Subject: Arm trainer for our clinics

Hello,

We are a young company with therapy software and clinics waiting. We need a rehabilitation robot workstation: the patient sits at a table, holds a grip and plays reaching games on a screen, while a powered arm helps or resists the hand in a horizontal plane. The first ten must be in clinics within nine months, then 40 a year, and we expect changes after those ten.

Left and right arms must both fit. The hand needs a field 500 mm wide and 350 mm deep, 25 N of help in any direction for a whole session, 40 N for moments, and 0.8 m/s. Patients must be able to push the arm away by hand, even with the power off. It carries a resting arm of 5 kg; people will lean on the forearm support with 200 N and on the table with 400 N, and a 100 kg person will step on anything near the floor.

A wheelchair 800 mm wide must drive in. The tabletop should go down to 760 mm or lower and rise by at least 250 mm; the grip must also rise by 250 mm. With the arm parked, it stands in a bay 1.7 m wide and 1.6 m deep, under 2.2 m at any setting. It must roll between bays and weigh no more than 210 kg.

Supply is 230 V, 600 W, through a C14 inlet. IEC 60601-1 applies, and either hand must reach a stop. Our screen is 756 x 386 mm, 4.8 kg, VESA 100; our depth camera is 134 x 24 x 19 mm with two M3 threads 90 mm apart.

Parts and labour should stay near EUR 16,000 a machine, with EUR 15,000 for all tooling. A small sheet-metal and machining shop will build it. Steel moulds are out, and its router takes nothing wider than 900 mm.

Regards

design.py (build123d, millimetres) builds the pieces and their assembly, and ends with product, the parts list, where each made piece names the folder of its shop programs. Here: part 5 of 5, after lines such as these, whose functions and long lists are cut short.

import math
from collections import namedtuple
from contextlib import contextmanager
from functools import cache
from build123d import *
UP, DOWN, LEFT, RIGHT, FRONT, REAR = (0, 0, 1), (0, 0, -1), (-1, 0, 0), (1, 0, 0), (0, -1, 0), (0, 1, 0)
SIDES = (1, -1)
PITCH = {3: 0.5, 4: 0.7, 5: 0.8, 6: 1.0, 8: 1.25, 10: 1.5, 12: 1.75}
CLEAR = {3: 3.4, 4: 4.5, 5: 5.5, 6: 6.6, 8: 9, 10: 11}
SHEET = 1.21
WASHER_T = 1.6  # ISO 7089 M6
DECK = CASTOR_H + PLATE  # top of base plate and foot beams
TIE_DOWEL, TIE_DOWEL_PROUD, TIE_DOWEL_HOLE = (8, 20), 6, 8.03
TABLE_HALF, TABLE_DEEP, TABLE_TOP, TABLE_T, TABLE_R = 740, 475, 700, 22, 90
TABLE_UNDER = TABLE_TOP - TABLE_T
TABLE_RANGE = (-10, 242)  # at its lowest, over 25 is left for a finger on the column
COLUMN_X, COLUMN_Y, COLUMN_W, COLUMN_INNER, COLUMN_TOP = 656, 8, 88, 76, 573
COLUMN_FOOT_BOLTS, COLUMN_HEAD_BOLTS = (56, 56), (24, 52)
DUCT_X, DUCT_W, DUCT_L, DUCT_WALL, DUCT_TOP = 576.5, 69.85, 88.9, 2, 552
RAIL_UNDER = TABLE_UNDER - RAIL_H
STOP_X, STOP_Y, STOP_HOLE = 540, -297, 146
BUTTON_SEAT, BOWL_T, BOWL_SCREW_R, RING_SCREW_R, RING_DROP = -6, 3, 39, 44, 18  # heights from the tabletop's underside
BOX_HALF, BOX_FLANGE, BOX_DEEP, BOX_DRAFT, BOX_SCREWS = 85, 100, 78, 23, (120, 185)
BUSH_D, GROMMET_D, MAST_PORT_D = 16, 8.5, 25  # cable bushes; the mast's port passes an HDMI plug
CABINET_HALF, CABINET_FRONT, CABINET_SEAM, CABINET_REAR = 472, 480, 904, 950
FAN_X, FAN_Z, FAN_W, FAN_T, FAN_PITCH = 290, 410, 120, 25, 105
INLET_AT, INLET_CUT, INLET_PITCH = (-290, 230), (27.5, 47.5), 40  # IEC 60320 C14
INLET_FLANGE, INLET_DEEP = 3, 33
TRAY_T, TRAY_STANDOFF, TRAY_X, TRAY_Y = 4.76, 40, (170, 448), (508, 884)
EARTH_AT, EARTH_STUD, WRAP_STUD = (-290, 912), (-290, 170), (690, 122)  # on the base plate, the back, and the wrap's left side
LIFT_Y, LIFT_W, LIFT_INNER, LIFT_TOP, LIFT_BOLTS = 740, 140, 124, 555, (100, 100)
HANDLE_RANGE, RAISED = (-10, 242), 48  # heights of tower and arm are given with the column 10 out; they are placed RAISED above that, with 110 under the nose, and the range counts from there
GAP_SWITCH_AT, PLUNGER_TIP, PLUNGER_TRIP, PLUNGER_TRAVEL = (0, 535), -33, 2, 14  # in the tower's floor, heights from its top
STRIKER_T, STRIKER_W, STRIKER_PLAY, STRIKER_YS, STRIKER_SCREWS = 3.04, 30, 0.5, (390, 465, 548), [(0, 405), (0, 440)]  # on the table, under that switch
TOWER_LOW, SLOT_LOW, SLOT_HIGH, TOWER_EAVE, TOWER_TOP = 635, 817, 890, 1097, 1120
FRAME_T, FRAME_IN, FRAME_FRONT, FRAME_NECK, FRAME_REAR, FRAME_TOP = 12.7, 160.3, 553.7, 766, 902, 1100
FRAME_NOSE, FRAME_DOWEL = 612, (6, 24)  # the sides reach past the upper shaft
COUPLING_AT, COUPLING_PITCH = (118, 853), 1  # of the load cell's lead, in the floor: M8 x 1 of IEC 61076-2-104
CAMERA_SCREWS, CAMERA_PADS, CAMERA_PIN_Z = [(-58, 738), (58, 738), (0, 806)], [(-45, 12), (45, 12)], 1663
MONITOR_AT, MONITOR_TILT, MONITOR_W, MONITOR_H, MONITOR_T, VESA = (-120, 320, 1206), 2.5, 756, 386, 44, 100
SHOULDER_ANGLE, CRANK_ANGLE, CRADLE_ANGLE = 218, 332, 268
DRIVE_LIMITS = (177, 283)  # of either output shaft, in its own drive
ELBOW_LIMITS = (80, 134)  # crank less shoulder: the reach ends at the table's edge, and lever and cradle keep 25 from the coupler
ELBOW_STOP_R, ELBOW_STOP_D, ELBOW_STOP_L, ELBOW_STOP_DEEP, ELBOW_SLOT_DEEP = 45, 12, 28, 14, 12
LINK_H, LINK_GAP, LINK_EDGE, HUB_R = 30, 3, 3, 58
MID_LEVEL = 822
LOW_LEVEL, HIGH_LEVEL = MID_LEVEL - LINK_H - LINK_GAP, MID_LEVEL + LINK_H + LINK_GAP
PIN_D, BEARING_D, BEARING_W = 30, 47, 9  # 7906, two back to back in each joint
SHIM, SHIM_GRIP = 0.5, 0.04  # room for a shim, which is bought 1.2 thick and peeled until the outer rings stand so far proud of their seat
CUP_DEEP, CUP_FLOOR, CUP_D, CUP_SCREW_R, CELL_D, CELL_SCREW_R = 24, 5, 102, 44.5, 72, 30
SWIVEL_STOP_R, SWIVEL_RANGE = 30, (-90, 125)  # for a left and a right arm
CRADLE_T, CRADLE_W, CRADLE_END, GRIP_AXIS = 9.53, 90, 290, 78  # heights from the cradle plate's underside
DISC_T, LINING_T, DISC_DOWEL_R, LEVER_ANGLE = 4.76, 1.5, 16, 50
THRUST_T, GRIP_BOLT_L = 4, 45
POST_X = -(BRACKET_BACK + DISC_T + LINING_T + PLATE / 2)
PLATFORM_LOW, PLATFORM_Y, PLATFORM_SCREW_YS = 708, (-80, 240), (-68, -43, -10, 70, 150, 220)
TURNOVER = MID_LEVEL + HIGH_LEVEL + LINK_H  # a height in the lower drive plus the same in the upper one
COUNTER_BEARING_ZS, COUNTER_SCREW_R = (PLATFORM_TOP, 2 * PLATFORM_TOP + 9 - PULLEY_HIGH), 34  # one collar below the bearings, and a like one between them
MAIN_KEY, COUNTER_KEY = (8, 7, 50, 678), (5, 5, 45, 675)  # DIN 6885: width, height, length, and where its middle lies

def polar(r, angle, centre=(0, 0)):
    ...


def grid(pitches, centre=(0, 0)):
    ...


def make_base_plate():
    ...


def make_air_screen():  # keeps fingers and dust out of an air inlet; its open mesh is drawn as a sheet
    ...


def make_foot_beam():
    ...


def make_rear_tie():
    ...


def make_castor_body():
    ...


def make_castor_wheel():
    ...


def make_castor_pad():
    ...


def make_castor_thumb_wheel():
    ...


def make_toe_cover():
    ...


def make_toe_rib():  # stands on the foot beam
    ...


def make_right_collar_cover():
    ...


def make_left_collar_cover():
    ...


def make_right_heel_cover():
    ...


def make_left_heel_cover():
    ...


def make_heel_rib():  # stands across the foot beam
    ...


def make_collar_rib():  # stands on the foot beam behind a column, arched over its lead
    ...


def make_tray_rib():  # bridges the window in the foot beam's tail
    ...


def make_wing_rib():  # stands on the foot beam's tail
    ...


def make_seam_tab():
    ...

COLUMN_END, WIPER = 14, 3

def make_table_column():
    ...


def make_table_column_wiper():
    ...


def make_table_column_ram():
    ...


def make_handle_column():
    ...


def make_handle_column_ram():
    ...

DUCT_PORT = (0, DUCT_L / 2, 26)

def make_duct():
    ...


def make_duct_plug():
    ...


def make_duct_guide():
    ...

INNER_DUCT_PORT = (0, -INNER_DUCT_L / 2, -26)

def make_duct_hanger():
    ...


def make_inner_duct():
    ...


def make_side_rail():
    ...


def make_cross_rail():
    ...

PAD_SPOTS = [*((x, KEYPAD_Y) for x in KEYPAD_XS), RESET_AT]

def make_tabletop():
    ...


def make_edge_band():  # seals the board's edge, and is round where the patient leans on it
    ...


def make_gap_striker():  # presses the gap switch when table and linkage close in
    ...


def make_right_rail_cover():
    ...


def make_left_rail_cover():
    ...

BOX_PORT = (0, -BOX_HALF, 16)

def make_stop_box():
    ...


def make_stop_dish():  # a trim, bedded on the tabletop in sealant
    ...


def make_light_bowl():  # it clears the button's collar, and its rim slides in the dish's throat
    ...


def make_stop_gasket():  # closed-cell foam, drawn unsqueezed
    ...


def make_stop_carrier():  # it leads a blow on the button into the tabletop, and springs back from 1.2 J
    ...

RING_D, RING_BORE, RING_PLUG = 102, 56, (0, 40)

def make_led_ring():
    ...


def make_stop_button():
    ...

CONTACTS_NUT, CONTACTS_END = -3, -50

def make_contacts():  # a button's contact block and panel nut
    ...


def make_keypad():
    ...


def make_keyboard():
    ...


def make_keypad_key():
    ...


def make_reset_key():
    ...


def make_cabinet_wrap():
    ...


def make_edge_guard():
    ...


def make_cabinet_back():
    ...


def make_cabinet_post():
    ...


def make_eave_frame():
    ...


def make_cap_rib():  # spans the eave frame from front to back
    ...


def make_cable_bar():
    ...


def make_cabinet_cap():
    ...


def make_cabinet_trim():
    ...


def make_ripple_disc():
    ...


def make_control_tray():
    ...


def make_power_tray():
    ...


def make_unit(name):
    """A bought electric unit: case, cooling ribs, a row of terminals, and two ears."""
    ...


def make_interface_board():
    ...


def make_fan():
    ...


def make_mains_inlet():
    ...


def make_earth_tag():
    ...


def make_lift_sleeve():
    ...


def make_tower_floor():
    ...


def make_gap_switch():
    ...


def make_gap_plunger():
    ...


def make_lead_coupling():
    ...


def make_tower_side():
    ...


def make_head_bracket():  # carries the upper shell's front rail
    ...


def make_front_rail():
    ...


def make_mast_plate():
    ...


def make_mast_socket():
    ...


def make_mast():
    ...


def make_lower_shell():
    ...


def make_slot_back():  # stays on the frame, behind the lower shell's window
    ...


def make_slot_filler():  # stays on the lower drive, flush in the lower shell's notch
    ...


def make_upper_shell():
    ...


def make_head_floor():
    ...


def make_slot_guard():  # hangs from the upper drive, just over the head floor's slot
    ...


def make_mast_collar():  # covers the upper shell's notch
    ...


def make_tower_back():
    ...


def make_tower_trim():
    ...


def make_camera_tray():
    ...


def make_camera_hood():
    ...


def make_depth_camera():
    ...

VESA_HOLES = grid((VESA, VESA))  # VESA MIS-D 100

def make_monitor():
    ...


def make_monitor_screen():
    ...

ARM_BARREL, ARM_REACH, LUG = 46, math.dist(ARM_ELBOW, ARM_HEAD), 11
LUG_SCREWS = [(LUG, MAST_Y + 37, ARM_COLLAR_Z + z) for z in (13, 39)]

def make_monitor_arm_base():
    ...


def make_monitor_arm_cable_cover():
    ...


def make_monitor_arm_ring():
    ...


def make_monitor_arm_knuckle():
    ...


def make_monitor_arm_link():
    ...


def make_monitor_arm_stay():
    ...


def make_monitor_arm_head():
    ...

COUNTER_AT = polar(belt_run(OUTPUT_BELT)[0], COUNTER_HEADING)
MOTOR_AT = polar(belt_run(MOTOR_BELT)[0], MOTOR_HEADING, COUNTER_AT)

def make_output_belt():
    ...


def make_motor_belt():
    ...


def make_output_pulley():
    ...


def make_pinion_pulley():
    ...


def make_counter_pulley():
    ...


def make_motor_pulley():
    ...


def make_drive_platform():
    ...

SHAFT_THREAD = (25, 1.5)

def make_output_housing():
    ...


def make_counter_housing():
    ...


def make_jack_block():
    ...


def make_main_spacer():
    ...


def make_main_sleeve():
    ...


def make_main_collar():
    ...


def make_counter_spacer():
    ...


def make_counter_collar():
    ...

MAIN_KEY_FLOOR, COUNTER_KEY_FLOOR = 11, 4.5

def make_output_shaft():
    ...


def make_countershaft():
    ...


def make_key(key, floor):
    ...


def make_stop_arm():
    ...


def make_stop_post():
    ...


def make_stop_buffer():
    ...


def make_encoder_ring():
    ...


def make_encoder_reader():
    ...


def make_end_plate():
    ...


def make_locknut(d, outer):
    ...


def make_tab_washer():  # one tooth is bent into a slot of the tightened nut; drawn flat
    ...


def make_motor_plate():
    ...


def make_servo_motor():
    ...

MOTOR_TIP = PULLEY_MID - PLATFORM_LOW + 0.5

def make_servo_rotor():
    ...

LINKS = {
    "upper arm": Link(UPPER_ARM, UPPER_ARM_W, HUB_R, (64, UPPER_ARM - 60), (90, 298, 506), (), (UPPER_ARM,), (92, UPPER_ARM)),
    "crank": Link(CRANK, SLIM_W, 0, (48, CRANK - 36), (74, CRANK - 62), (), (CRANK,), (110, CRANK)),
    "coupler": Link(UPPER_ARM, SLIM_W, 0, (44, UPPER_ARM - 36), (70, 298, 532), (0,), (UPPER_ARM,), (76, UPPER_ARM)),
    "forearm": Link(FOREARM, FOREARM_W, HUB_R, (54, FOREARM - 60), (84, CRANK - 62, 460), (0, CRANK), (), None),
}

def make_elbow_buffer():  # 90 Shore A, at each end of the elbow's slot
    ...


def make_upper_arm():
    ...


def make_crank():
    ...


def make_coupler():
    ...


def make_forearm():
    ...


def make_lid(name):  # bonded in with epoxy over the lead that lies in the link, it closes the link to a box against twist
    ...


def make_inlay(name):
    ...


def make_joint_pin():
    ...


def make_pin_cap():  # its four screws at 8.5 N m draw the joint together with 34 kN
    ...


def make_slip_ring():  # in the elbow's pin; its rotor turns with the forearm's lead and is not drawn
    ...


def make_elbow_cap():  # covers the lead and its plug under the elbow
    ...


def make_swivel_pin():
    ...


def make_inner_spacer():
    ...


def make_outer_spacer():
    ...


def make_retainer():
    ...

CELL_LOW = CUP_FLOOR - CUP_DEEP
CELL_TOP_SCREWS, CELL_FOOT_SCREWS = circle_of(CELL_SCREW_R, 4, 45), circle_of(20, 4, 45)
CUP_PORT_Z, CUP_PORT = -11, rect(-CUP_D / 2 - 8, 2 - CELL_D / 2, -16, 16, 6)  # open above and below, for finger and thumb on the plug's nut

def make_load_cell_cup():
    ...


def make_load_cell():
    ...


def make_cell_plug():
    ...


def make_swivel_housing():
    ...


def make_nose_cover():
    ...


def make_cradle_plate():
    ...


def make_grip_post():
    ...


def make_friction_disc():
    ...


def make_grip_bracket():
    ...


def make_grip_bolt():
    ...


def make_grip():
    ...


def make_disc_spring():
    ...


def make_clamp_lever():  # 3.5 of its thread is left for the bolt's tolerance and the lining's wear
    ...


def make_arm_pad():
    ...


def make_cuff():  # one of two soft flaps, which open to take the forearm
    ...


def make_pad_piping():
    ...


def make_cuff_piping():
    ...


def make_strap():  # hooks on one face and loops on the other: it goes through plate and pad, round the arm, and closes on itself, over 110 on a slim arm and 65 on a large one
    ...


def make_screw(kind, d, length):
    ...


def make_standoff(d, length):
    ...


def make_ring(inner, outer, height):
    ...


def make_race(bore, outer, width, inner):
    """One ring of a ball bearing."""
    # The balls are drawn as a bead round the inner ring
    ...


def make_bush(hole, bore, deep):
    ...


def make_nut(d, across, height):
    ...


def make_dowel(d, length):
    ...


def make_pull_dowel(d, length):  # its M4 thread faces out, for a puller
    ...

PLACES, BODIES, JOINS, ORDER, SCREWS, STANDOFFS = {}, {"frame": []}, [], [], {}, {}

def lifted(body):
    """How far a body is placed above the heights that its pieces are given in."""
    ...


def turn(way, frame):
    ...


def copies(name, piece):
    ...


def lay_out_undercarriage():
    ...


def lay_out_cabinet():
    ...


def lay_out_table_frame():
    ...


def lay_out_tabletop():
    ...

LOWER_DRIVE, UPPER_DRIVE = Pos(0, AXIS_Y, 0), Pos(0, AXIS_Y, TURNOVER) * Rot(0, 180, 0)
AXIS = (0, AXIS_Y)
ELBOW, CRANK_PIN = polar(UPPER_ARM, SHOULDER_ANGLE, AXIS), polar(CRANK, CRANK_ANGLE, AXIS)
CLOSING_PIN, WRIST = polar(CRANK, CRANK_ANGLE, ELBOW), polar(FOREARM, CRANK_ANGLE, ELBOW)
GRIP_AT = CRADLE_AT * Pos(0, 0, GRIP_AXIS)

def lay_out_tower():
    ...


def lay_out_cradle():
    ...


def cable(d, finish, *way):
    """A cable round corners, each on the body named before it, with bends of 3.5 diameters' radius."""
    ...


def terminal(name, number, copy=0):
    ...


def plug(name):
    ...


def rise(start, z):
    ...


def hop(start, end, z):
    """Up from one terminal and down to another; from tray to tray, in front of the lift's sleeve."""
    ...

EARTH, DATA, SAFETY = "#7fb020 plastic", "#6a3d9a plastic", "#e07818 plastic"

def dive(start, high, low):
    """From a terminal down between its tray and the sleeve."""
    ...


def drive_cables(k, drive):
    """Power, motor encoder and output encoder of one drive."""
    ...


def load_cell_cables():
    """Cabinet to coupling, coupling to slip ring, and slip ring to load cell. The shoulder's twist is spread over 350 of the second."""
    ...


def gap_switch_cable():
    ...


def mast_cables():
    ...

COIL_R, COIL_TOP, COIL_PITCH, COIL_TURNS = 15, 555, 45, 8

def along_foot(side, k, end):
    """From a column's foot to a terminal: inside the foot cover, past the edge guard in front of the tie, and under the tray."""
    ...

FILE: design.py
def down_duct(side, k, end):
    """From under the table, down the telescoping duct in a coil that stretches with it."""
    x, shift = polar(3.6, 72 * k, (side * DUCT_X, 0))
    y, high, low = COLUMN_Y + shift, RAIL_UNDER + INNER_DUCT_PORT[2] + shift, DECK + DUCT_PORT[2] + shift
    coil = [(*polar(COIL_R * math.sqrt(2), 45 + 72 * k + 90 * j, (side * DUCT_X, COLUMN_Y)), COIL_TOP - COIL_PITCH * j / 4) for j in range(4 * COIL_TURNS)]
    return [(x, y - 80, high), (x, y, high), (x, y, high - 40), *coil[:2 * COIL_TURNS], "frame", *coil[2 * COIL_TURNS:], (x, y, low + 40), (x, y, low), (x, y + DUCT_L / 2 + 12, low), *along_foot(side, k + 1, end)]


def table_cables(side, hand):
    x, port = side * STOP_X, TABLE_UNDER - BOX_PORT[2]
    runs = [
        cable(4, "grey plastic", "table", (x - 2.2, STOP_Y + 19, 640), (x - 2.2, STOP_Y + 42, 640), (x - 2.2, STOP_Y + 62, port), (x - 2.2, STOP_Y + 120, port), *down_duct(side, 0, plug(f"{hand} stop"))),
        cable(3, "grey plastic", "table", (x + 2.4, STOP_Y + RING_PLUG[1] + 3, port), (x + 2.4, STOP_Y + 120, port), *down_duct(side, 1, plug(f"{hand} lamp"))),
        cable(5, "black rubber", "frame", (side * 660, COLUMN_Y + COLUMN_W / 2, 112), (side * 660, 80, 112), (side * 600, 80, 110), *along_foot(side, 0, terminal("Lift controller", 2 + side))),
    ]
    ends = [(3, "black rubber", terminal("Lift controller", 5)), (3, "black rubber", terminal("Lift controller", 6)), (4, SAFETY, plug("reset"))]
    for k, ((pad, front), (d, finish, end)) in enumerate(zip(PAD_SPOTS if side < 0 else (), ends)):
        lane, y, z = BOX_HALF - STOP_X + 15 + 5 * k, front + 66 - 5 * (k % 2), TABLE_UNDER - 6
        runs.append(cable(d, finish, "table", (pad, front + 38, z), (pad, y, z), (lane, y, z), (lane, STOP_Y + 125, z), *down_duct(side, 2 + k, end)))
    return runs


def cabinet_cables():
    back, (x, z), tag = CABINET_REAR - INLET_DEEP, INLET_AT, (EARTH_AT[0] + 18, EARTH_AT[1], DECK + 2)
    stud = (EARTH_STUD[0] + 18, CABINET_REAR - SHEET - 2, EARTH_STUD[1])
    lug, aisle = (SHEET + 2 - CABINET_HALF, WRAP_STUD[0] + 18, WRAP_STUD[1]), -TRAY_X[1] - 7
    wires = [  # diameter, colour, from, to
        *((6, "black rubber", terminal("Transformer", k), terminal(name, 0)) for k, name in enumerate(("Drive supply", "Logic supply", "Lift contactor"), 1)),
        (6, "black rubber", terminal("Lift contactor", 1), terminal("Lift controller", 0)),
        *((6, "#b02018 plastic", terminal("Drive supply", 5 + k), terminal("Servo drive", 3, k)) for k in (0, 1)),
        *((4, "#2048b0 plastic", terminal("Logic supply", 4 + k), end) for k, end in enumerate((plug("supply"), terminal("Computer", 11), terminal("Motion controller", 11)))),
        (5, DATA, terminal("Computer", 9), terminal("Motion controller", 9)),
        (5, DATA, terminal("Motion controller", 3), terminal("Servo drive", 7, 1)),
        (5, DATA, terminal("Servo drive", 6, 1), terminal("Servo drive", 6)),
        *((4, SAFETY, terminal("Safety relay", k), terminal("Servo drive", 4, k)) for k in (0, 1)),
        (6, SAFETY, terminal("Safety relay", 2), plug("safety relay")),
        (4, SAFETY, plug("lift stop"), terminal("Lift controller", 8)),
        (4, SAFETY, plug("contactor"), terminal("Lift contactor", 2)),
        (3, SAFETY, plug("controller"), terminal("Motion controller", 6)),
        (3, SAFETY, plug("drive enable"), terminal("Servo drive", 5, 1)),
        (3, SAFETY, terminal("Servo drive", 5, 1), terminal("Servo drive", 5)),
        (4, DATA, terminal("Lift controller", 7), terminal("Motion controller", 1)),
    ]
    fans = [(side * FAN_X, CABINET_REAR - 14, FAN_Z - FAN_W / 2) for side in SIDES]
    return [
        cable(8, "black rubber", "frame", (x, back, z + 10), (x, 780, z + 10), (x - 20, 720, 262), *rise(terminal("Transformer", 0), 262)[::-1]),
        cable(3, EARTH, "frame", (x + 8, back, z - 15), (x + 8, back - 14, z - 15), (x + 40, back - 14, z - 15), (x + 40, tag[1], z - 15), (x + 40, *tag[1:]), tag),
        cable(3, EARTH, "frame", (x + 8, back, z - 8), (x + 8, back - 20, z - 8), (x + 50, back - 20, z - 8), (x + 50, stud[1], z - 8), (x + 50, *stud[1:]), stud),
        cable(3, EARTH, "frame", (x - 8, back, z - 15), (x - 8, back - 24, z - 15), (aisle, back - 24, z - 15), (aisle, back - 24, lug[2]), (aisle, lug[1] + 50, lug[2]), (lug[0], lug[1] + 20, lug[2]), lug),
        *(cable(d, finish, *hop(start, end, 266 + 3.5 * k)) for k, (d, finish, start, end) in enumerate(wires)),
        *(cable(3, "black rubber", *hop(plug(f"{hand} fan"), end, 338)) for hand, end in zip(("right", "left"), fans)),
        cable(5, "black rubber", *dive(terminal("Lift controller", 2), 258, 150), (-LIFT_W / 2 - 30, 700, 150), (-LIFT_W / 2, 700, 150)),
    ]


def lay_out_cables():
    return [*cabinet_cables(), *drive_cables(0, LOWER_DRIVE), *drive_cables(1, UPPER_DRIVE), *load_cell_cables(), gap_switch_cable(), *mast_cables(), *table_cables(1, "right"), *table_cables(-1, "left")]


def thread(d, start, end, male=False, pitch=None):
    return {"male": male, "d": d, "pitch": pitch or PITCH[d], "from": list(start), "to": list(end)}


def made(material, finish, *names, **more):
    return {name: {"folder": name.lower().replace(" ", "_"), "material": material, "finish": finish, **more} for name in names}


def bought(title, material, finish, grams, **more):
    return {"bought": title, "material": material, "finish": finish, "grams": grams, **more}


def hinge(name, on, moves, point, z, **more):
    return {"name": name, "type": "hinge", "on": on, "moves": moves, "at": [*point, z + RAISED], "axis": UP, **more}


if __name__ == "__main__":
    lay_out_undercarriage()
    lay_out_cabinet()
    lay_out_table_frame()
    lay_out_tower()
    lay_out_cradle()
    lay_out_tabletop()
    assembly = Compound(children=[
        *copies("Base plate", make_base_plate()),  # Base plate
        *copies("Air screen", make_air_screen()),  # Air screen
        *copies("Foot beam", make_foot_beam()),  # Foot beam
        *copies("Tie dowel", make_dowel(*TIE_DOWEL)),  # Tie dowel
        *copies("Rear tie", make_rear_tie()),  # Rear tie
        *copies("Castor body", make_castor_body()),  # Castor body
        *copies("Castor wheel", make_castor_wheel()),  # Castor wheel
        *copies("Castor pad", make_castor_pad()),  # Castor pad
        *copies("Castor thumb wheel", make_castor_thumb_wheel()),  # Castor thumb wheel
        *copies("Table column", make_table_column()),  # Table column
        *copies("Table column wiper", make_table_column_wiper()),  # Table column wiper
        *copies("Table column ram", make_table_column_ram()),  # Table column ram
        *copies("Duct", make_duct()),  # Duct
        *copies("Cable bush", make_bush(BUSH_D, 13, 5)),  # Cable bush
        *copies("Duct plug", make_duct_plug()),  # Duct plug
        *copies("Duct guide", make_duct_guide()),  # Duct guide
        *copies("Handle column", make_handle_column()),  # Handle column
        *copies("Handle column ram", make_handle_column_ram()),  # Handle column ram
        *copies("Cabinet wrap", make_cabinet_wrap()),  # Cabinet wrap
        *copies("Edge guard", make_edge_guard()),  # Edge guard
        *copies("Earth tag", make_earth_tag()),  # Earth tag
        *copies("Earth nut", make_nut(5, 8, 4.7)),  # Earth nut
        *copies("Control tray", make_control_tray()),  # Control tray
        *copies("Computer", make_unit("Computer")),  # Computer
        *copies("Servo drive", make_unit("Servo drive")),  # Servo drive
        *copies("Safety relay", make_unit("Safety relay")),  # Safety relay
        *copies("Motion controller", make_unit("Motion controller")),  # Motion controller

        *copies("Interface board", make_interface_board()),  # Interface board
        *copies("Power tray", make_power_tray()),  # Power tray
        *copies("Transformer", make_unit("Transformer")),  # Transformer
        *copies("Lift controller", make_unit("Lift controller")),  # Lift controller
        *copies("Drive supply", make_unit("Drive supply")),  # Drive supply
        *copies("Logic supply", make_unit("Logic supply")),  # Logic supply
        *copies("Lift contactor", make_unit("Lift contactor")),  # Lift contactor
        *copies("Cabinet post", make_cabinet_post()),  # Cabinet post
        *copies("Cable bar", make_cable_bar()),  # Cable bar
        *copies("Eave frame", make_eave_frame()),  # Eave frame
        *copies("Cabinet cap", make_cabinet_cap()),  # Cabinet cap
        *copies("Cap rib", make_cap_rib()),  # Cap rib
        *copies("Cabinet trim", make_cabinet_trim()),  # Cabinet trim
        *copies("Cabinet back", make_cabinet_back()),  # Cabinet back
        *copies("Fan", make_fan()),  # Fan
        *copies("Mains inlet", make_mains_inlet()),  # Mains inlet
        *copies("Inlet nut", make_nut(3, 5.5, 2.4)),  # Inlet nut
        *copies("Right collar cover", make_right_collar_cover()),  # Right collar cover
        *copies("Left collar cover", make_left_collar_cover()),  # Left collar cover
        *copies("Right heel cover", make_right_heel_cover()),  # Right heel cover
        *copies("Left heel cover", make_left_heel_cover()),  # Left heel cover
        *copies("Heel rib", make_heel_rib()),  # Heel rib
        *copies("Collar rib", make_collar_rib()),  # Collar rib
        *copies("Tray rib", make_tray_rib()),  # Tray rib
        *copies("Wing rib", make_wing_rib()),  # Wing rib
        *copies("Toe cover", make_toe_cover()),  # Toe cover
        *copies("Toe rib", make_toe_rib()),  # Toe rib
        *copies("Seam tab", make_seam_tab()),  # Seam tab
        *copies("Ripple disc", make_ripple_disc()),  # Ripple disc
        *copies("Cross rail", make_cross_rail()),  # Cross rail
        *copies("Side rail", make_side_rail()),  # Side rail
        *copies("Inner duct", make_inner_duct()),  # Inner duct
        *copies("Duct hanger", make_duct_hanger()),  # Duct hanger
        *copies("Tower floor", make_tower_floor()),  # Tower floor
        *copies("Gap switch", make_gap_switch()),  # Gap switch
        *copies("Gap switch plunger", make_gap_plunger()),  # Gap switch plunger
        *copies("Gap switch nut", make_nut(14, 17, 3)),  # Gap switch nut
        *copies("Lead coupling", make_lead_coupling()),  # Lead coupling
        *copies("Tower side", make_tower_side()),  # Tower side
        *copies("Lift sleeve", make_lift_sleeve()),  # Lift sleeve
        *copies("Drive platform", make_drive_platform()),  # Drive platform
        *copies("Output housing", make_output_housing()),  # Output housing
        *copies("Main shim", make_ring(48, 54.8, SHIM + SHIM_GRIP)),  # Main shim
        *copies("Main bearing inner ring", make_race(30, 55, 13, True)),  # Main bearing inner ring
        *copies("Main bearing outer ring", make_race(30, 55, 13, False)),  # Main bearing outer ring
        *copies("Main spacer", make_main_spacer()),  # Main spacer
        *copies("Main sleeve", make_main_sleeve()),  # Main sleeve
        *copies("Counter housing", make_counter_housing()),  # Counter housing
        *copies("Counter bearing inner ring", make_ring(15, 20.4, 9)),  # Counter bearing inner ring
        *copies("Counter bearing outer ring", make_ring(20.5, 32, 9)),  # Counter bearing outer ring
        *copies("Counter spacer", make_counter_spacer()),  # Counter spacer
        *copies("Counter collar", make_counter_collar()),  # Counter collar
        *copies("Washer M6", make_ring(6.4, 12, WASHER_T)),  # Washer M6
        *copies("Jack block", make_jack_block()),  # Jack block
        *copies("Output shaft", make_output_shaft()),  # Output shaft
        *copies("Hub dowel", make_dowel(5, 12)),  # Hub dowel
        *copies("Main collar", make_main_collar()),  # Main collar
        *copies("Main key", make_key(MAIN_KEY, MAIN_KEY_FLOOR)),  # Main key
        *copies("Encoder ring", make_encoder_ring()),  # Encoder ring
        *copies("Encoder reader", make_encoder_reader()),  # Encoder reader
        *copies("Stop post", make_stop_post()),  # Stop post
        *copies("Stop buffer", make_stop_buffer()),  # Stop buffer
        *copies("Stop arm", make_stop_arm()),  # Stop arm
        *copies("Output pulley", make_output_pulley()),  # Output pulley
        *copies("Tab washer", make_tab_washer()),  # Tab washer
        *copies("Locknut", make_locknut(SHAFT_THREAD[0], 38)),  # Locknut
        *copies("Motor plate", make_motor_plate()),  # Motor plate
        *copies("Servo motor", make_servo_motor()),  # Servo motor
        *copies("Servo rotor", make_servo_rotor()),  # Servo rotor
        *copies("Motor pulley", make_motor_pulley()),  # Motor pulley
        *copies("End plate", make_end_plate()),  # End plate
        *copies("Countershaft", make_countershaft()),  # Countershaft
        *copies("Counter key", make_key(COUNTER_KEY, COUNTER_KEY_FLOOR)),  # Counter key
        *copies("Counter pulley", make_counter_pulley()),  # Counter pulley
        *copies("Pinion pulley", make_pinion_pulley()),  # Pinion pulley
        *copies("End washer M6", make_ring(6.4, 18, 1.6)),  # End washer M6
        *copies("Motor belt", make_motor_belt()),  # Motor belt
        *copies("Output belt", make_output_belt()),  # Output belt
        *copies("Slot filler", make_slot_filler()),  # Slot filler
        *copies("Frame dowel", make_pull_dowel(*FRAME_DOWEL)),  # Frame dowel
        *copies("Slot back", make_slot_back()),  # Slot back
        *copies("Front rail", make_front_rail()),  # Front rail
        *copies("Lower shell", make_lower_shell()),  # Lower shell
        *copies("Upper arm", make_upper_arm()),  # Upper arm
        *copies("Upper arm lid", make_lid("upper arm")),  # Upper arm lid
        *copies("Elbow dowel", make_dowel(ELBOW_STOP_D, ELBOW_STOP_L)),  # Elbow dowel
        *copies("Forearm", make_forearm()),  # Forearm
        *copies("Forearm lid", make_lid("forearm")),  # Forearm lid
        *copies("Lead grommet", make_bush(GROMMET_D, 6, 7)),  # Lead grommet
        *copies("Elbow buffer", make_elbow_buffer()),  # Elbow buffer
        *copies("Joint shim", make_ring(BEARING_D - 5, BEARING_D - 0.2, SHIM + SHIM_GRIP)),  # Joint shim
        *copies("Joint bearing inner ring", make_race(PIN_D, BEARING_D, BEARING_W, True)),  # Joint bearing inner ring
        *copies("Joint bearing outer ring", make_race(PIN_D, BEARING_D, BEARING_W, False)),  # Joint bearing outer ring
        *copies("Outer spacer", make_outer_spacer()),  # Outer spacer
        *copies("Inner spacer", make_inner_spacer()),  # Inner spacer
        *copies("Retainer", make_retainer()),  # Retainer
        *copies("Joint pin", make_joint_pin()),  # Joint pin
        *copies("Slip ring", make_slip_ring()),  # Slip ring
        *copies("Elbow cap", make_elbow_cap()),  # Elbow cap
        *copies("Swivel housing", make_swivel_housing()),  # Swivel housing
        *copies("Swivel pin", make_swivel_pin()),  # Swivel pin
        *copies("Load cell", make_load_cell()),  # Load cell
        *copies("Load cell cup", make_load_cell_cup()),  # Load cell cup
        *copies("Cell plug", make_cell_plug()),  # Cell plug
        *copies("Nose cover", make_nose_cover()),  # Nose cover
        *copies("Pin cap", make_pin_cap()),  # Pin cap
        *copies("Upper arm inlay", make_inlay("upper arm")),  # Upper arm inlay
        *copies("Coupler", make_coupler()),  # Coupler
        *copies("Coupler lid", make_lid("coupler")),  # Coupler lid
        *copies("Coupler inlay", make_inlay("coupler")),  # Coupler inlay
        *copies("Slot guard", make_slot_guard()),  # Slot guard
        *copies("Crank", make_crank()),  # Crank
        *copies("Crank lid", make_lid("crank")),  # Crank lid
        *copies("Crank inlay", make_inlay("crank")),  # Crank inlay
        *copies("Head bracket", make_head_bracket()),  # Head bracket
        *copies("Mast plate", make_mast_plate()),  # Mast plate
        *copies("Mast socket", make_mast_socket()),  # Mast socket
        *copies("Mast", make_mast()),  # Mast
        *copies("Upper shell", make_upper_shell()),  # Upper shell
        *copies("Head floor", make_head_floor()),  # Head floor
        *copies("Tower trim", make_tower_trim()),  # Tower trim
        *copies("Mast collar", make_mast_collar()),  # Mast collar
        *copies("Mast bush", make_bush(MAST_PORT_D, 19, 9)),  # Mast bush
        *copies("Tower back", make_tower_back()),  # Tower back
        *copies("Monitor arm base", make_monitor_arm_base()),  # Monitor arm base
        *copies("Monitor arm cable cover", make_monitor_arm_cable_cover()),  # Monitor arm cable cover
        *copies("Monitor arm ring", make_monitor_arm_ring()),  # Monitor arm ring
        *copies("Monitor arm knuckle", make_monitor_arm_knuckle()),  # Monitor arm knuckle
        *copies("Monitor arm link", make_monitor_arm_link()),  # Monitor arm link
        *copies("Monitor arm stay", make_monitor_arm_stay()),  # Monitor arm stay
        *copies("Monitor arm head", make_monitor_arm_head()),  # Monitor arm head
        *copies("Monitor", make_monitor()),  # Monitor
        *copies("Monitor screen", make_monitor_screen()),  # Monitor screen
        *copies("Camera tray", make_camera_tray()),  # Camera tray
        *copies("Depth camera", make_depth_camera()),  # Depth camera
        *copies("Camera hood", make_camera_hood()),  # Camera hood
        *copies("Cradle plate", make_cradle_plate()),  # Cradle plate
        *copies("Swivel dowel", make_dowel(6, 16)),  # Swivel dowel
        *copies("Grip post", make_grip_post()),  # Grip post
        *copies("Arm pad", make_arm_pad()),  # Arm pad
        *copies("Pad piping", make_pad_piping()),  # Pad piping
        *copies("Cuff", make_cuff()),  # Cuff
        *copies("Cuff piping", make_cuff_piping()),  # Cuff piping
        *copies("Strap", make_strap()),  # Strap
        *copies("Friction disc", make_friction_disc()),  # Friction disc
        *copies("Disc dowel", make_dowel(4, 8)),  # Disc dowel
        *copies("Friction lining", make_ring(20, 44, LINING_T)),  # Friction lining
        *copies("Grip bracket", make_grip_bracket()),  # Grip bracket
        *copies("Grip bolt", make_grip_bolt()),  # Grip bolt
        *copies("Grip", make_grip()),  # Grip
        *copies("Lever bearing", make_ring(8.05, 21, THRUST_T)),  # Lever bearing
        *copies("Disc spring", make_disc_spring()),  # Disc spring
        *copies("Clamp lever", make_clamp_lever()),  # Clamp lever
        *copies("Tabletop", make_tabletop()),  # Tabletop
        *copies("Edge band", make_edge_band()),  # Edge band
        *copies("Table insert", make_ring(6, 10, 13)),  # Table insert
        *copies("Stop dish", make_stop_dish()),  # Stop dish
        *copies("Stop carrier", make_stop_carrier()),  # Stop carrier
        *copies("Carrier spacer", make_ring(CLEAR[4], 10, -BUTTON_SEAT)),  # Carrier spacer
        *copies("Light bowl", make_light_bowl()),  # Light bowl
        *copies("Stop gasket", make_stop_gasket()),  # Stop gasket
        *copies("LED ring", make_led_ring()),  # LED ring
        *copies("Stop button", make_stop_button()),  # Stop button
        *copies("Stop contacts", make_contacts()),  # Stop contacts
        *copies("Stop box", make_stop_box()),  # Stop box
        *copies("Keypad", make_keypad()),  # Keypad
        *copies("Keypad key", make_keypad_key()),  # Keypad key
        *copies("Reset pad", make_keypad()),  # Reset pad
        *copies("Reset key", make_reset_key()),  # Reset key
        *copies("Gap striker", make_gap_striker()),  # Gap striker
        *copies("Right rail cover", make_right_rail_cover()),  # Right rail cover
        *copies("Left rail cover", make_left_rail_cover()),  # Left rail cover
        *copies("Keyboard", make_keyboard()),  # Keyboard
        *copies("Button screw M3x6", make_screw("Button screw", 3, 6)),  # Button screw M3x6
        *copies("Button screw M3x8", make_screw("Button screw", 3, 8)),  # Button screw M3x8
        *copies("Button screw M3x10", make_screw("Button screw", 3, 10)),  # Button screw M3x10
        *copies("Button screw M4x6", make_screw("Button screw", 4, 6)),  # Button screw M4x6
        *copies("Button screw M4x8", make_screw("Button screw", 4, 8)),  # Button screw M4x8
        *copies("Button screw M4x10", make_screw("Button screw", 4, 10)),  # Button screw M4x10
        *copies("Button screw M4x12", make_screw("Button screw", 4, 12)),  # Button screw M4x12
        *copies("Button screw M5x10", make_screw("Button screw", 5, 10)),  # Button screw M5x10
        *copies("Button screw M6x12", make_screw("Button screw", 6, 12)),  # Button screw M6x12
        *copies("Cap screw M4x12", make_screw("Cap screw", 4, 12)),  # Cap screw M4x12
        *copies("Cap screw M4x20", make_screw("Cap screw", 4, 20)),  # Cap screw M4x20
        *copies("Cap screw M4x30", make_screw("Cap screw", 4, 30)),  # Cap screw M4x30
        *copies("Cap screw M5x12", make_screw("Cap screw", 5, 12)),  # Cap screw M5x12
        *copies("Cap screw M5x14", make_screw("Cap screw", 5, 14)),  # Cap screw M5x14
        *copies("Cap screw M5x16", make_screw("Cap screw", 5, 16)),  # Cap screw M5x16
        *copies("Cap screw M5x20", make_screw("Cap screw", 5, 20)),  # Cap screw M5x20
        *copies("Cap screw M5x25", make_screw("Cap screw", 5, 25)),  # Cap screw M5x25
        *copies("Cap screw M5x30", make_screw("Cap screw", 5, 30)),  # Cap screw M5x30
        *copies("Cap screw M6x12", make_screw("Cap screw", 6, 12)),  # Cap screw M6x12
        *copies("Cap screw M6x20", make_screw("Cap screw", 6, 20)),  # Cap screw M6x20
        *copies("Cap screw M6x25", make_screw("Cap screw", 6, 25)),  # Cap screw M6x25
        *copies("Cap screw M8x16", make_screw("Cap screw", 8, 16)),  # Cap screw M8x16
        *copies("Cap screw M8x25", make_screw("Cap screw", 8, 25)),  # Cap screw M8x25
        *copies("Cap screw M8x30", make_screw("Cap screw", 8, 30)),  # Cap screw M8x30
        *copies("Cap screw M10x16", make_screw("Cap screw", 10, 16)),  # Cap screw M10x16
        *copies("Set screw M6x8", make_screw("Set screw", 6, 8)),  # Set screw M6x8
        *copies("Set screw M6x10", make_screw("Set screw", 6, 10)),  # Set screw M6x10
        *copies("Set screw M6x12", make_screw("Set screw", 6, 12)),  # Set screw M6x12
        *copies("Standoff M3x10", make_standoff(3, 10)),  # Standoff M3x10
        *copies("Standoff M4x16", make_standoff(4, 16)),  # Standoff M4x16
        *copies("Standoff M4x18", make_standoff(4, 18)),  # Standoff M4x18
        *copies("Standoff M4x19", make_standoff(4, 19)),  # Standoff M4x19
        *copies("Standoff M4x20", make_standoff(4, 20)),  # Standoff M4x20
        *copies("Standoff M4x21", make_standoff(4, 21)),  # Standoff M4x21
        *copies("Standoff M4x23", make_standoff(4, 23)),  # Standoff M4x23
        *copies("Standoff M4x30", make_standoff(4, 30)),  # Standoff M4x30
        *copies("Standoff M4x40", make_standoff(4, 40)),  # Standoff M4x40
        *copies("Standoff M4x90", make_standoff(4, 90)),  # Standoff M4x90
        *copies("Sunk screw M3x8", make_screw("Sunk screw", 3, 8)),  # Sunk screw M3x8
        *copies("Sunk screw M4x12", make_screw("Sunk screw", 4, 12)),  # Sunk screw M4x12
        *copies("Sunk screw M5x20", make_screw("Sunk screw", 5, 20)),  # Sunk screw M5x20
        *copies("Sunk screw M5x35", make_screw("Sunk screw", 5, 35)),  # Sunk screw M5x35
        *copies("Sunk screw M6x20", make_screw("Sunk screw", 6, 20)),  # Sunk screw M6x20
        *copies("Sunk screw M6x25", make_screw("Sunk screw", 6, 25)),  # Sunk screw M6x25
        *copies("Tapping screw 2.9x13", make_screw("Tapping screw", 2.9, 13)),  # Tapping screw 2.9x13
        *copies("Tapping screw 2.9x9.5", make_screw("Tapping screw", 2.9, 9.5)),  # Tapping screw 2.9x9.5
        *copies("Tapping screw 3.5x16", make_screw("Tapping screw", 3.5, 16)),  # Tapping screw 3.5x16
        *copies("Tapping screw 3.5x9.5", make_screw("Tapping screw", 3.5, 9.5)),  # Tapping screw 3.5x9.5
        *copies("Tapping screw 4.2x25", make_screw("Tapping screw", 4.2, 25)),  # Tapping screw 4.2x25
        *copies("Tapping screw 5.5x13", make_screw("Tapping screw", 5.5, 13)),  # Tapping screw 5.5x13
    ])

    WHITE, BLUE = "#f1f2f2 paint", "#1238b4 plastic"
    STANDARDS = {"Cap screw": "ISO4762 M", "Button screw": "ISO7380 M", "Sunk screw": "ISO10642 M", "Set screw": "ISO4026 M", "Tapping screw": "TAPPING "}
    CASTOR = "levelling castor, 60 mm wheel, M12 stem"
    TABLE_COLUMN = "lifting column actuator 24 V 100 W, 1000 N, 350 N m static bending, 280 stroke, self-locking spindle, Hall counter, end switches"
    HANDLE_COLUMN = "lifting column actuator 24 V 120 W, 1500 N, 600 N m static bending, 300 stroke, self-locking spindle, Hall counter, end switches"
    SERVO = "servo motor 48 V 400 W, 1.27 N m, 60 flange, 17-bit encoder"
    MAIN_BEARING = "angular contact ball bearing 7006 2RS, universally matched, light preload, 30 x 55 x 13"
    JOINT_BEARING = "angular contact ball bearing 7906, 25 deg, sealed, universally matched, light preload, 30 x 47 x 9"
    ENCODER = "magnetic encoder ring and reader 64, bore 30, absolute 18 bit"
    STOP = "emergency stop button 22 mm, twist release, 2 NC"
    RESET, GAP_SWITCH = "under-desk push button, one key, 2 NO, 24 V 1 A, open lead", "plunger limit switch, M14 x 1 bush, 2 NC forced-opening at 2 and 10 mm, 14 mm travel, 24 V 2 A"
    KEYPAD, MONITOR, MONITOR_ARM = "desk keypad, up and down, hold to run, open lead", "monitor 32 inch 24 V 45 W, VESA 100", "gas-spring monitor arm with pole clamp, VESA 100"
    UNIT_RATINGS = {
        "Transformer": ("medical isolation transformer 230 V 600 VA, toroidal, with thermal fuse and inrush limiter", 5200),
        "Lift controller": ("lifting column controller 230 V to 24 V 300 W, three channels with Hall inputs, overload reversal, enable and limit inputs, CAN", 900),
        "Lift contactor": ("contactor, 2 poles 230 V 9 A, coil 24 V 2.4 W, mirror contact", 230),
        "Drive supply": ("enclosed medical power supply 48 V 600 W", 850),
        "Logic supply": ("enclosed medical power supply 24 V 150 W", 500),
        "Computer": ("fanless computer 24 V 60 W, Bluetooth", 1300),
        "Servo drive": ("servo drive 48 V, 10 A, 30 A peak, EtherCAT, safe torque off, braking resistor", 300),
        "Safety relay": ("two-channel safety relay 24 V with three outputs, feedback loop and monitored reset input", 220),
        "Motion controller": ("real-time motion controller 24 V 5 W, EtherCAT", 180),
    }
    COUNTER_SPOTS = [tuple((drive * Pos(*COUNTER_AT)).position)[:2] for drive in (LOWER_DRIVE, UPPER_DRIVE)]
    ROTOR_SPOTS = [tuple((drive * Pos(*MOTOR_AT)).position)[:2] for drive in (LOWER_DRIVE, UPPER_DRIVE)]
    ELBOW_RANGE = [limit - CRANK_ANGLE + SHOULDER_ANGLE for limit in ELBOW_LIMITS]
    CLOSEST = STRIKER_PLAY + PLUNGER_TRIP  # table and handle close in by this much before the gap switch stops them
    GRIP_POINT = [*WRIST, MID_LEVEL + GRIP_AXIS + RAISED]

    product = {
        "name": "Upper-limb rehabilitation robot workstation",
        "yearly": 40,
        "pieces": {
            **made("aluminium 6061-T6", "#7d7872 aluminium", "Base plate", "Tower floor"),
            **made("aluminium 6061-T6", "aluminium", "Foot beam", "Duct plug", "Cabinet post", "Tower side", "Head bracket", "Front rail", "Mast plate", "Mast socket", "Drive platform", "Output housing",
                   "Counter housing", "Counter spacer", "Jack block", "Duct hanger", "Eave frame", "Motor plate", "Retainer", "Load cell cup", "Swivel housing", "Grip post", "Stop carrier"),
            **made("aluminium 6061-T6", WHITE, "Duct", "Inner duct", "Mast", "Upper arm", "Crank", "Coupler", "Forearm", "Cradle plate"),
            **made("aluminium 5052-H32", WHITE, "Lift sleeve", "Slot guard", "Slot back", "Grip bracket", *(f"{name.capitalize()} lid" for name in LINKS), "Upper arm inlay", "Crank inlay", "Coupler inlay"),
            **made("aluminium 5052-H32", "aluminium", "Control tray", "Power tray", "Cable bar"),
            **made("mild steel S235", WHITE, "Rear tie", "Side rail", "Cross rail"),
            **made("steel 42CrMo4", "blackened steel", "Stop arm", "Output shaft", "Joint pin", "Pin cap"),  # quenched and tempered, and oiled against rust
            **made("steel DC01", WHITE, "Cabinet wrap", "Cabinet back", "Gap striker"),
            **made("stainless steel 303", "stainless steel", "Countershaft", "Main spacer", "Outer spacer", "Main sleeve", "Main collar", "Counter collar", "Swivel pin", "Inner spacer", "Stop post"),
            **made("stainless steel 304", "stainless steel", "Friction disc", "End plate"),
            **made("rubber NBR", "black rubber", "Elbow buffer"),
            **made("plywood", "#e9ebee paint", "Tabletop"),
            **made("ABS", WHITE, "Toe cover", "Right collar cover", "Left collar cover", "Right heel cover", "Left heel cover", "Seam tab", "Right rail cover", "Left rail cover", "Stop box",
                   "Cabinet cap", "Lower shell", "Upper shell", "Head floor", "Mast collar", "Tower back", "Slot filler"),
            **made("ABS", "white plastic", "Cap rib", "Toe rib", "Heel rib", "Collar rib", "Tray rib", "Wing rib"),
            **made("ABS", BLUE, "Cabinet trim", "Tower trim", flexible=True),
            **made("resin", WHITE, "Ripple disc", "Stop dish", "Camera tray", "Camera hood", "Nose cover", "Elbow cap"),
            **made("resin", "#52f09a plastic", "Light bowl"),
            **made("PA12", "white plastic", "Duct guide"),
            **made("acetal (POM)", "white plastic", "Grip"),
            **made("foam", "#1c1d21 foam", "Arm pad", "Cuff", "Stop gasket"),
            **made("fabric", "black fabric", "Strap"),
            **made("FR4", "green", "LED ring", "Interface board"),
            "Castor body": bought(CASTOR, "aluminium", "#dedbcf paint", 420, threads=[thread(12, (0, 0, 0), (0, 0, 15), True)]),
            "Castor wheel": bought(CASTOR, "nylon", "black plastic", 90),
            "Castor pad": bought(CASTOR, "rubber", "black rubber", 110),
            "Castor thumb wheel": bought(CASTOR, "nylon", "#c8401e plastic", 30),
            "Table column": bought(TABLE_COLUMN, "steel", WHITE, 2600, threads=[thread(8, (x, y, 0), (x, y, COLUMN_END)) for x, y in grid(COLUMN_FOOT_BOLTS)]),
            "Table column wiper": bought(TABLE_COLUMN, "acetal", "dark grey plastic", 10),
            "Table column ram": bought(TABLE_COLUMN, "steel", WHITE, 3000, threads=[thread(8, (x, y, 0), (x, y, -COLUMN_END - 4)) for x, y in grid(COLUMN_HEAD_BOLTS)]),
            "Handle column": bought(HANDLE_COLUMN, "aluminium", "aluminium", 3800, threads=[thread(8, (x, y, 0), (x, y, COLUMN_END)) for x, y in grid(LIFT_BOLTS)]),
            "Handle column ram": bought(HANDLE_COLUMN, "aluminium", "aluminium", 4200, threads=[thread(8, (x, y, 0), (x, y, -COLUMN_END - 4)) for x, y in grid(LIFT_BOLTS)]),
            **{name: bought(title, "aluminium", "#8e9399 paint", grams) for name, (title, grams) in UNIT_RATINGS.items()},
            "Fan": bought("axial fan 120 x 120 x 25, 24 V 3.8 W, 135 m3/h", "PBT", "black plastic", 170),
            "Mains inlet": bought("IEC appliance inlet with two-pole switch and a fuse T4 A in each pole, C14, 10 A, screwed", "PA6", "black plastic", 30),
            "Air screen": bought("fan filter screen, 1 mm steel mesh in a self-adhesive frame, 336 x 86", "steel", "black paint", 45),
            "Inlet nut": {"bought": "ISO4032 M3"},
            "Edge guard": bought("rubber edge clip for 1 to 1.5 sheet, cut to length", "rubber", "black rubber", 0.5),
            "Earth tag": bought("crimp ring tag for the protective earth, hole 5.3, 2.5 mm2", "copper", "tin", 1),
            "Cable bush": bought("push-in rubber cable bush, hole 16, bore 13", "rubber", "black rubber", 1),
            "Lead grommet": bought("push-in rubber grommet, slit, hole 8.5, bore 6", "rubber", "black rubber", 0.3),
            "Mast bush": bought("push-in rubber cable bush, slit, hole 25, bore 19", "rubber", "black rubber", 3),
            "Pad piping": bought("skinned foam piping 8 x 5 off the roll, cut to length", "foam", "#1c1d21 foam", 5, flexible=True),
            "Cuff piping": bought("skinned foam piping 10 x 5 off the roll, cut to length", "foam", "#1c1d21 foam", 1, flexible=True),
            "Edge band": bought("ABS edge band 22 x 1.5 off the roll, rounded edges, cut to length", "ABS", "#f1f2f2 plastic", 160, flexible=True),
            "Keyboard": bought("wireless keyboard with touchpad, Bluetooth, on its own cells", "ABS", "#d9dbdd plastic", 390),
            "Reset pad": bought(RESET, "ABS", "black plastic", 45),
            "Reset key": bought(RESET, "ABS", "#2050c0 plastic", 0.3),
            "Gap switch": bought(GAP_SWITCH, "zinc", "black paint", 110, threads=[thread(14, (0, 0, 0), (0, 0, -18), True, 1)]),
            "Gap switch plunger": bought(GAP_SWITCH, "stainless steel", "stainless steel", 10),
            "Gap switch nut": bought("thin panel nut M14 x 1", "brass", "nickel", 3, threads=[thread(14, (0, 0, 0), (0, 0, 3), False, 1)]),
            "Lead coupling": bought("keyed feed-through connector M8 x 1, 4 pins, 30 V 3 A", "brass", "nickel", 12, threads=[thread(8, (0, 0, 0), (0, 0, -FRAME_T - 8), True, COUPLING_PITCH)]),
            "Cell plug": bought("keyed circular plug M5, 4 pins, 30 V 1 A", "brass", "black plastic", 3, threads=[thread(5, (0, 0, 0), (0, 0, -4), True, 0.5)]),
            "Slip ring": bought("capsule slip ring 12.5 x 20, 6 gold tracks, 2 A, for CAN", "PBT", "black plastic", 8),
            "Earth nut": {"bought": "ISO4032 M5"},
            "Table insert": bought("threaded insert for wood M6 x 13, flush", "zinc", "zinc", 4, threads=[thread(6, (0, 0, 0), (0, 0, 13)), thread(10, (0, 0, 0), (0, 0, 13), True, -2.5)]),
            "Carrier spacer": bought("spacer sleeve 10 x 4.5 x 6", "steel", "zinc steel", 3),
            "Stop button": bought(STOP, "PC", "#d81e14 plastic", 25, threads=[thread(22, (0, 0, 0), (0, 0, -20), True, 1.5)]),
            "Stop contacts": bought(STOP, "PA6", "black plastic", 40, threads=[thread(22, (0, 0, CONTACTS_NUT), (0, 0, -20), False, 1.5)]),
            "Keypad": bought(KEYPAD, "ABS", "black plastic", 45),
            "Keypad key": bought(KEYPAD, "ABS", "#3d86c8 plastic", 0.2),
            "Servo motor": bought(SERVO, "aluminium", "black paint", 950),
            "Servo rotor": bought(SERVO, "steel", "steel", 400, threads=[thread(5, (0, 0, MOTOR_TIP), (0, 0, MOTOR_TIP + 13))]),
            "Output pulley": bought("toothed pulley, 5 mm round-tooth, 90 teeth, for 25 wide, finish-bored 30 with keyway", "aluminium", "aluminium", 1020),
            "Pinion pulley": bought("toothed pulley, 5 mm round-tooth, 20 teeth, for 25 wide, finish-bored 15 with keyway", "steel", "steel", 130),
            "Counter pulley": bought("toothed pulley, 5 mm round-tooth, 80 teeth, for 15 wide, finish-bored 15 with keyway", "aluminium", "aluminium", 580),
            "Motor pulley": bought("toothed pulley, 5 mm round-tooth, 20 teeth, for 15 wide, finish-bored 14 with keyway", "aluminium", "aluminium", 35),
            "Output belt": bought("timing belt round-tooth 5 mm, 25 wide, endless, 635 long, 127 teeth", "rubber", "black rubber", 54, flexible=True),
            "Motor belt": bought("timing belt round-tooth 5 mm, 15 wide, endless, 525 long, 105 teeth", "rubber", "black rubber", 27, flexible=True),
            "Main bearing inner ring": bought(MAIN_BEARING, "bearing steel", "steel", 45),
            "Main bearing outer ring": bought(MAIN_BEARING, "bearing steel", "steel", 70),
            "Counter bearing inner ring": {"bought": "BEARING 6002"},
            "Counter bearing outer ring": {"bought": "BEARING 6002"},
            "Joint bearing inner ring": bought(JOINT_BEARING, "bearing steel", "steel", 22),
            "Joint bearing outer ring": bought(JOINT_BEARING, "bearing steel", "steel", 28),
            "Main key": bought("parallel key DIN 6885 A 8 x 7 x 50, 42CrMo4 quenched and tempered", "steel", "steel", 21),
            "Counter key": bought("parallel key DIN 6885 A 5 x 5 x 45", "steel", "steel", 9),
            "Locknut": bought("slotted shaft nut DIN 981 KM5, M25 x 1.5", "steel", "steel", 28, threads=[thread(25, (0, 0, 0), (0, 0, 7), False, 1.5)]),
            "Tab washer": bought("tab washer DIN 5406 MB5", "steel", "steel", 6),
            "Main shim": bought("laminated peel shim 54.8 x 48, sold 1.2 thick in leaves of 0.025, peeled to fit", "stainless steel", "stainless steel", 2),
            "Joint shim": bought("laminated peel shim 46.8 x 42, sold 1.2 thick in leaves of 0.025, peeled to fit", "stainless steel", "stainless steel", 1.3),
            "Encoder ring": bought(ENCODER, "steel", "steel", 150),
            "Encoder reader": bought(ENCODER, "aluminium", "black plastic", 20),
            "Stop buffer": bought("polyurethane buffer sleeve 40 x 18 x 28, 90 Shore A", "polyurethane", "#c87820 plastic", 34),
            "Washer M6": {"bought": "ISO7089 M6"},
            "End washer M6": bought("large washer ISO 7093 M6", "steel", "zinc steel", 3),
            "Tie dowel": {"bought": "ISO2338 8x20"},
            "Hub dowel": bought("hardened dowel pin ISO 8734, 5 x 12", "hardened steel", "steel", 1.8),
            "Elbow dowel": {"bought": "ISO2338 12x28"},
            "Frame dowel": bought("hardened dowel pin with pulling thread M4 and air flat, ISO 8735, 6 x 24", "hardened steel", "steel", 4.6),
            "Disc dowel": {"bought": "ISO2338 4x8"},
            "Swivel dowel": bought("hardened dowel pin ISO 8734, 6 x 16", "hardened steel", "steel", 3.5),
            "Lever bearing": bought("needle thrust bearing AXK 0821 with two AS washers, 8 x 21 x 4", "bearing steel", "steel", 7),
            "Disc spring": bought("disc spring DIN 2093 A 16, 16 x 8.2 x 0.9, free height 1.25", "spring steel", "blackened steel", 1),
            "Friction lining": bought("friction washer 44 x 20 x 1.5, moulded lining, friction 0.45", "phenolic", "dark grey plastic", 3),
            "Load cell": bought("three-axis load cell 500 N, overload 2500 N and 150 N m, with amplifier, 24 V, CAN", "stainless steel", "stainless steel", 380,
                                threads=[thread(5, (-CELL_D / 2, 0, CUP_PORT_Z), (5 - CELL_D / 2, 0, CUP_PORT_Z), False, 0.5), *(thread(4, (x, y, 0), (x, y, -12)) for x, y in CELL_TOP_SCREWS), *(thread(4, (x, y, CELL_LOW), (x, y, CELL_LOW + 9)) for x, y in CELL_FOOT_SCREWS)]),
            "Grip bolt": bought("carriage bolt M8 x 45, DIN 603, stainless", "stainless steel", "stainless steel", 22, threads=[thread(8, (0, 0, 22 - GRIP_BOLT_L), (0, 0, -GRIP_BOLT_L), True)]),
            "Clamp lever": bought("tapped clamping lever M8, lever 63 mm, zinc", "zinc", "#c9cbcd paint", 56, threads=[thread(8, (0, 0, 0), (0, 0, 13))]),
            "Depth camera": bought("stereo depth camera, USB 3, 5 V 2 W", "aluminium", "black plastic", 90, threads=[thread(3, (x, y, 0), (x, y, 7)) for x, y in CAMERA_PADS]),
            "Monitor": bought(MONITOR, "ABS", "black plastic", 3600, threads=[thread(4, (x, MONITOR_T, z), (x, MONITOR_T - 10, z)) for x, z in VESA_HOLES]),
            "Monitor screen": bought(MONITOR, "LCD module", "#fbfbfd plastic", 1200),
            "Monitor arm base": bought(MONITOR_ARM, "aluminium", WHITE, 800, threads=[thread(6, (-1, y, z), (-LUG, y, z)) for _, y, z in LUG_SCREWS]),
            **{f"Monitor arm {part}": bought(MONITOR_ARM, "aluminium", finish, grams)
               for part, finish, grams in (("cable cover", "black plastic", 40), ("ring", "black plastic", 10), ("knuckle", WHITE, 250), ("link", WHITE, 900), ("stay", "#14181f plastic", 300), ("head", WHITE, 400))},
            **{name: {"bought": f"{STANDARDS[kind]}{d}x{length}", **({"finish": WHITE if (d, length) == (4, 10) else "stainless steel"} if kind == "Button screw" else {})} for name, (kind, d, length) in SCREWS.items()},
            **{name: bought(f"hexagon standoff M{d} x {length}, male and female", "brass", "nickel", length * d / 12, threads=[thread(d, (0, 0, 0), (0, 0, -6), True), thread(d, (0, 0, length), (0, 0, length - 9))])
               for name, (d, length) in STANDOFFS.items()},
        },
        "bodies": BODIES,
        "joins": JOINS,
        "joints": [
            # The gap switch lets the table rise only as far as the handle has risen
            {"name": "handle lift", "type": "slide", "on": "frame", "moves": "tower", "at": [0, LIFT_Y, LIFT_TOP], "axis": UP, "range": HANDLE_RANGE, "after": {"table lift": HANDLE_RANGE[0] + CLOSEST}},
            {"name": "table lift", "type": "slide", "on": "frame", "moves": "table", "at": [COLUMN_X, COLUMN_Y, COLUMN_TOP], "axis": UP, "range": TABLE_RANGE, "after": {"handle lift": TABLE_RANGE[1] - CLOSEST}},
            {"name": "gap switch", "type": "slide", "on": "tower", "moves": "gap plunger", "at": [*GAP_SWITCH_AT, TOWER_LOW - 9 + RAISED], "axis": UP, "range": [0, PLUNGER_TRAVEL]},
            # The elbow's stop lets one drive turn 54 degrees against the other: each reaches its far end only when the other comes along
            hinge("shoulder", "tower", "upper arm", AXIS, MID_LEVEL, range=[limit - SHOULDER_ANGLE for limit in DRIVE_LIMITS], after={"crank": DRIVE_LIMITS[0] + ELBOW_LIMITS[1] - CRANK_ANGLE}),
            hinge("crank", "tower", "crank", AXIS, HIGH_LEVEL + LINK_H, range=[540 - limit - CRANK_ANGLE for limit in DRIVE_LIMITS[::-1]], after={"shoulder": 540 - DRIVE_LIMITS[0] - ELBOW_LIMITS[1] - SHOULDER_ANGLE}),
            hinge("elbow", "upper arm", "forearm", ELBOW, LOW_LEVEL + LINK_H / 2, range=ELBOW_RANGE),
            hinge("crank pin", "crank", "coupler", CRANK_PIN, MID_LEVEL + LINK_H / 2),
            hinge("swivel", "forearm", "cradle", WRIST, LOW_LEVEL + LINK_H / 2, range=SWIVEL_RANGE, holds_by="hand"),
            {"name": "grip roll", "type": "hinge", "on": "cradle", "moves": "grip", "at": tuple((lifted("grip") * GRIP_AT * Pos(POST_X, 0, 0)).position), "axis": turn(RIGHT, GRIP_AT), "holds_by": ["Friction lining-1", "Grip post-1"]},
            hinge("lower countershaft", "tower", "lower countershaft", COUNTER_SPOTS[0], COUNTER_BEARING_ZS[0]),
            hinge("lower rotor", "tower", "lower rotor", ROTOR_SPOTS[0], PLATFORM_LOW),
            hinge("upper countershaft", "tower", "upper countershaft", COUNTER_SPOTS[1], TURNOVER - COUNTER_BEARING_ZS[0]),
            hinge("upper rotor", "tower", "upper rotor", ROTOR_SPOTS[1], TURNOVER - PLATFORM_LOW),
        ],
        "loops": [{"between": ["coupler", "forearm"], "at": [*CLOSING_PIN, LOW_LEVEL + LINK_H / 2 + RAISED], "axis": UP}],

        "stops": [{"joint": "swivel", "at": end, "between": ["Swivel dowel-1", "Swivel housing-1"]} for end in SWIVEL_RANGE]
        + [{"joint": "elbow", "at": end, "between": ["Elbow dowel-1", f"Elbow buffer-{k}"]} for k, end in enumerate(ELBOW_RANGE, 1)],
        "followers": [{"joint": "gap switch", "between": ["Gap switch plunger-1", "Gap striker-1"], "toward": -1}],
        "couples": [couple for k, which, joint in ((1, "lower", "shoulder"), (2, "upper", "crank")) for couple in (
            {"follows": f"{which} countershaft", "drive": joint, "between": [f"Pinion pulley-{k}", f"Output pulley-{k}"], "belt": f"Output belt-{k}"},
            {"follows": f"{which} rotor", "drive": f"{which} countershaft", "between": [f"Motor pulley-{k}", f"Counter pulley-{k}"], "belt": f"Motor belt-{k}"})],
        "drives": [
            {"joint": "shoulder", "by": ["Servo motor-1", "Servo rotor-1"], "rated": 20, "peak": 30, "speed": 120, "brake": False},
            {"joint": "crank", "by": ["Servo motor-2", "Servo rotor-2"], "rated": 20, "peak": 30, "speed": 120, "brake": False},
            {"joint": "handle lift", "by": ["Handle column-1", "Handle column ram-1"], "rated": 1500, "peak": 1500, "speed": 15, "brake": True},  # the brake is a self-locking spindle
            {"joint": "table lift", "by": ["Table column-1", "Table column ram-1"], "rated": 2000, "peak": 2000, "speed": 20, "brake": True},  # two self-locking columns of 1000 N in step
        ],
        "tools": [{"on": "Grip-1", "at": GRIP_POINT, "payload_kg": 5}],
        "carries": [{"on": ["Cradle plate-1"], "newtons": 200}, {"on": ["Tabletop-1"], "newtons": 400}],
        "tolerances": {"together": [["Drive platform", "Tower side"], ["Rear tie", "Foot beam"]]},  # each frame's pieces are then marked as a set
        "cables": lay_out_cables(),
        "order": ORDER,
        "show": [
            {"move": {"handle lift": 160, "table lift": 140}, "seconds": 1.2},
            {"move": {"shoulder": 30, "crank": 0, "swivel": -20}, "seconds": 1},
            {"move": {"shoulder": -16, "crank": -46, "swivel": 100}, "seconds": 1.2},
            {"move": {"shoulder": -34, "crank": -22, "swivel": 28, "grip roll": 60}, "seconds": 1},
            {"move": {"shoulder": 12, "crank": 18, "swivel": -25, "grip roll": 0}, "seconds": 1},
            {"move": {"shoulder": 0, "crank": 0, "swivel": 0, "handle lift": 0, "table lift": 0}, "seconds": 1.2},
        ],
        "spec": {"grams": 160000, "size": [2 * TABLE_HALF, None, 1706 + RAISED], "volts": 230, "watts": 600},
    }
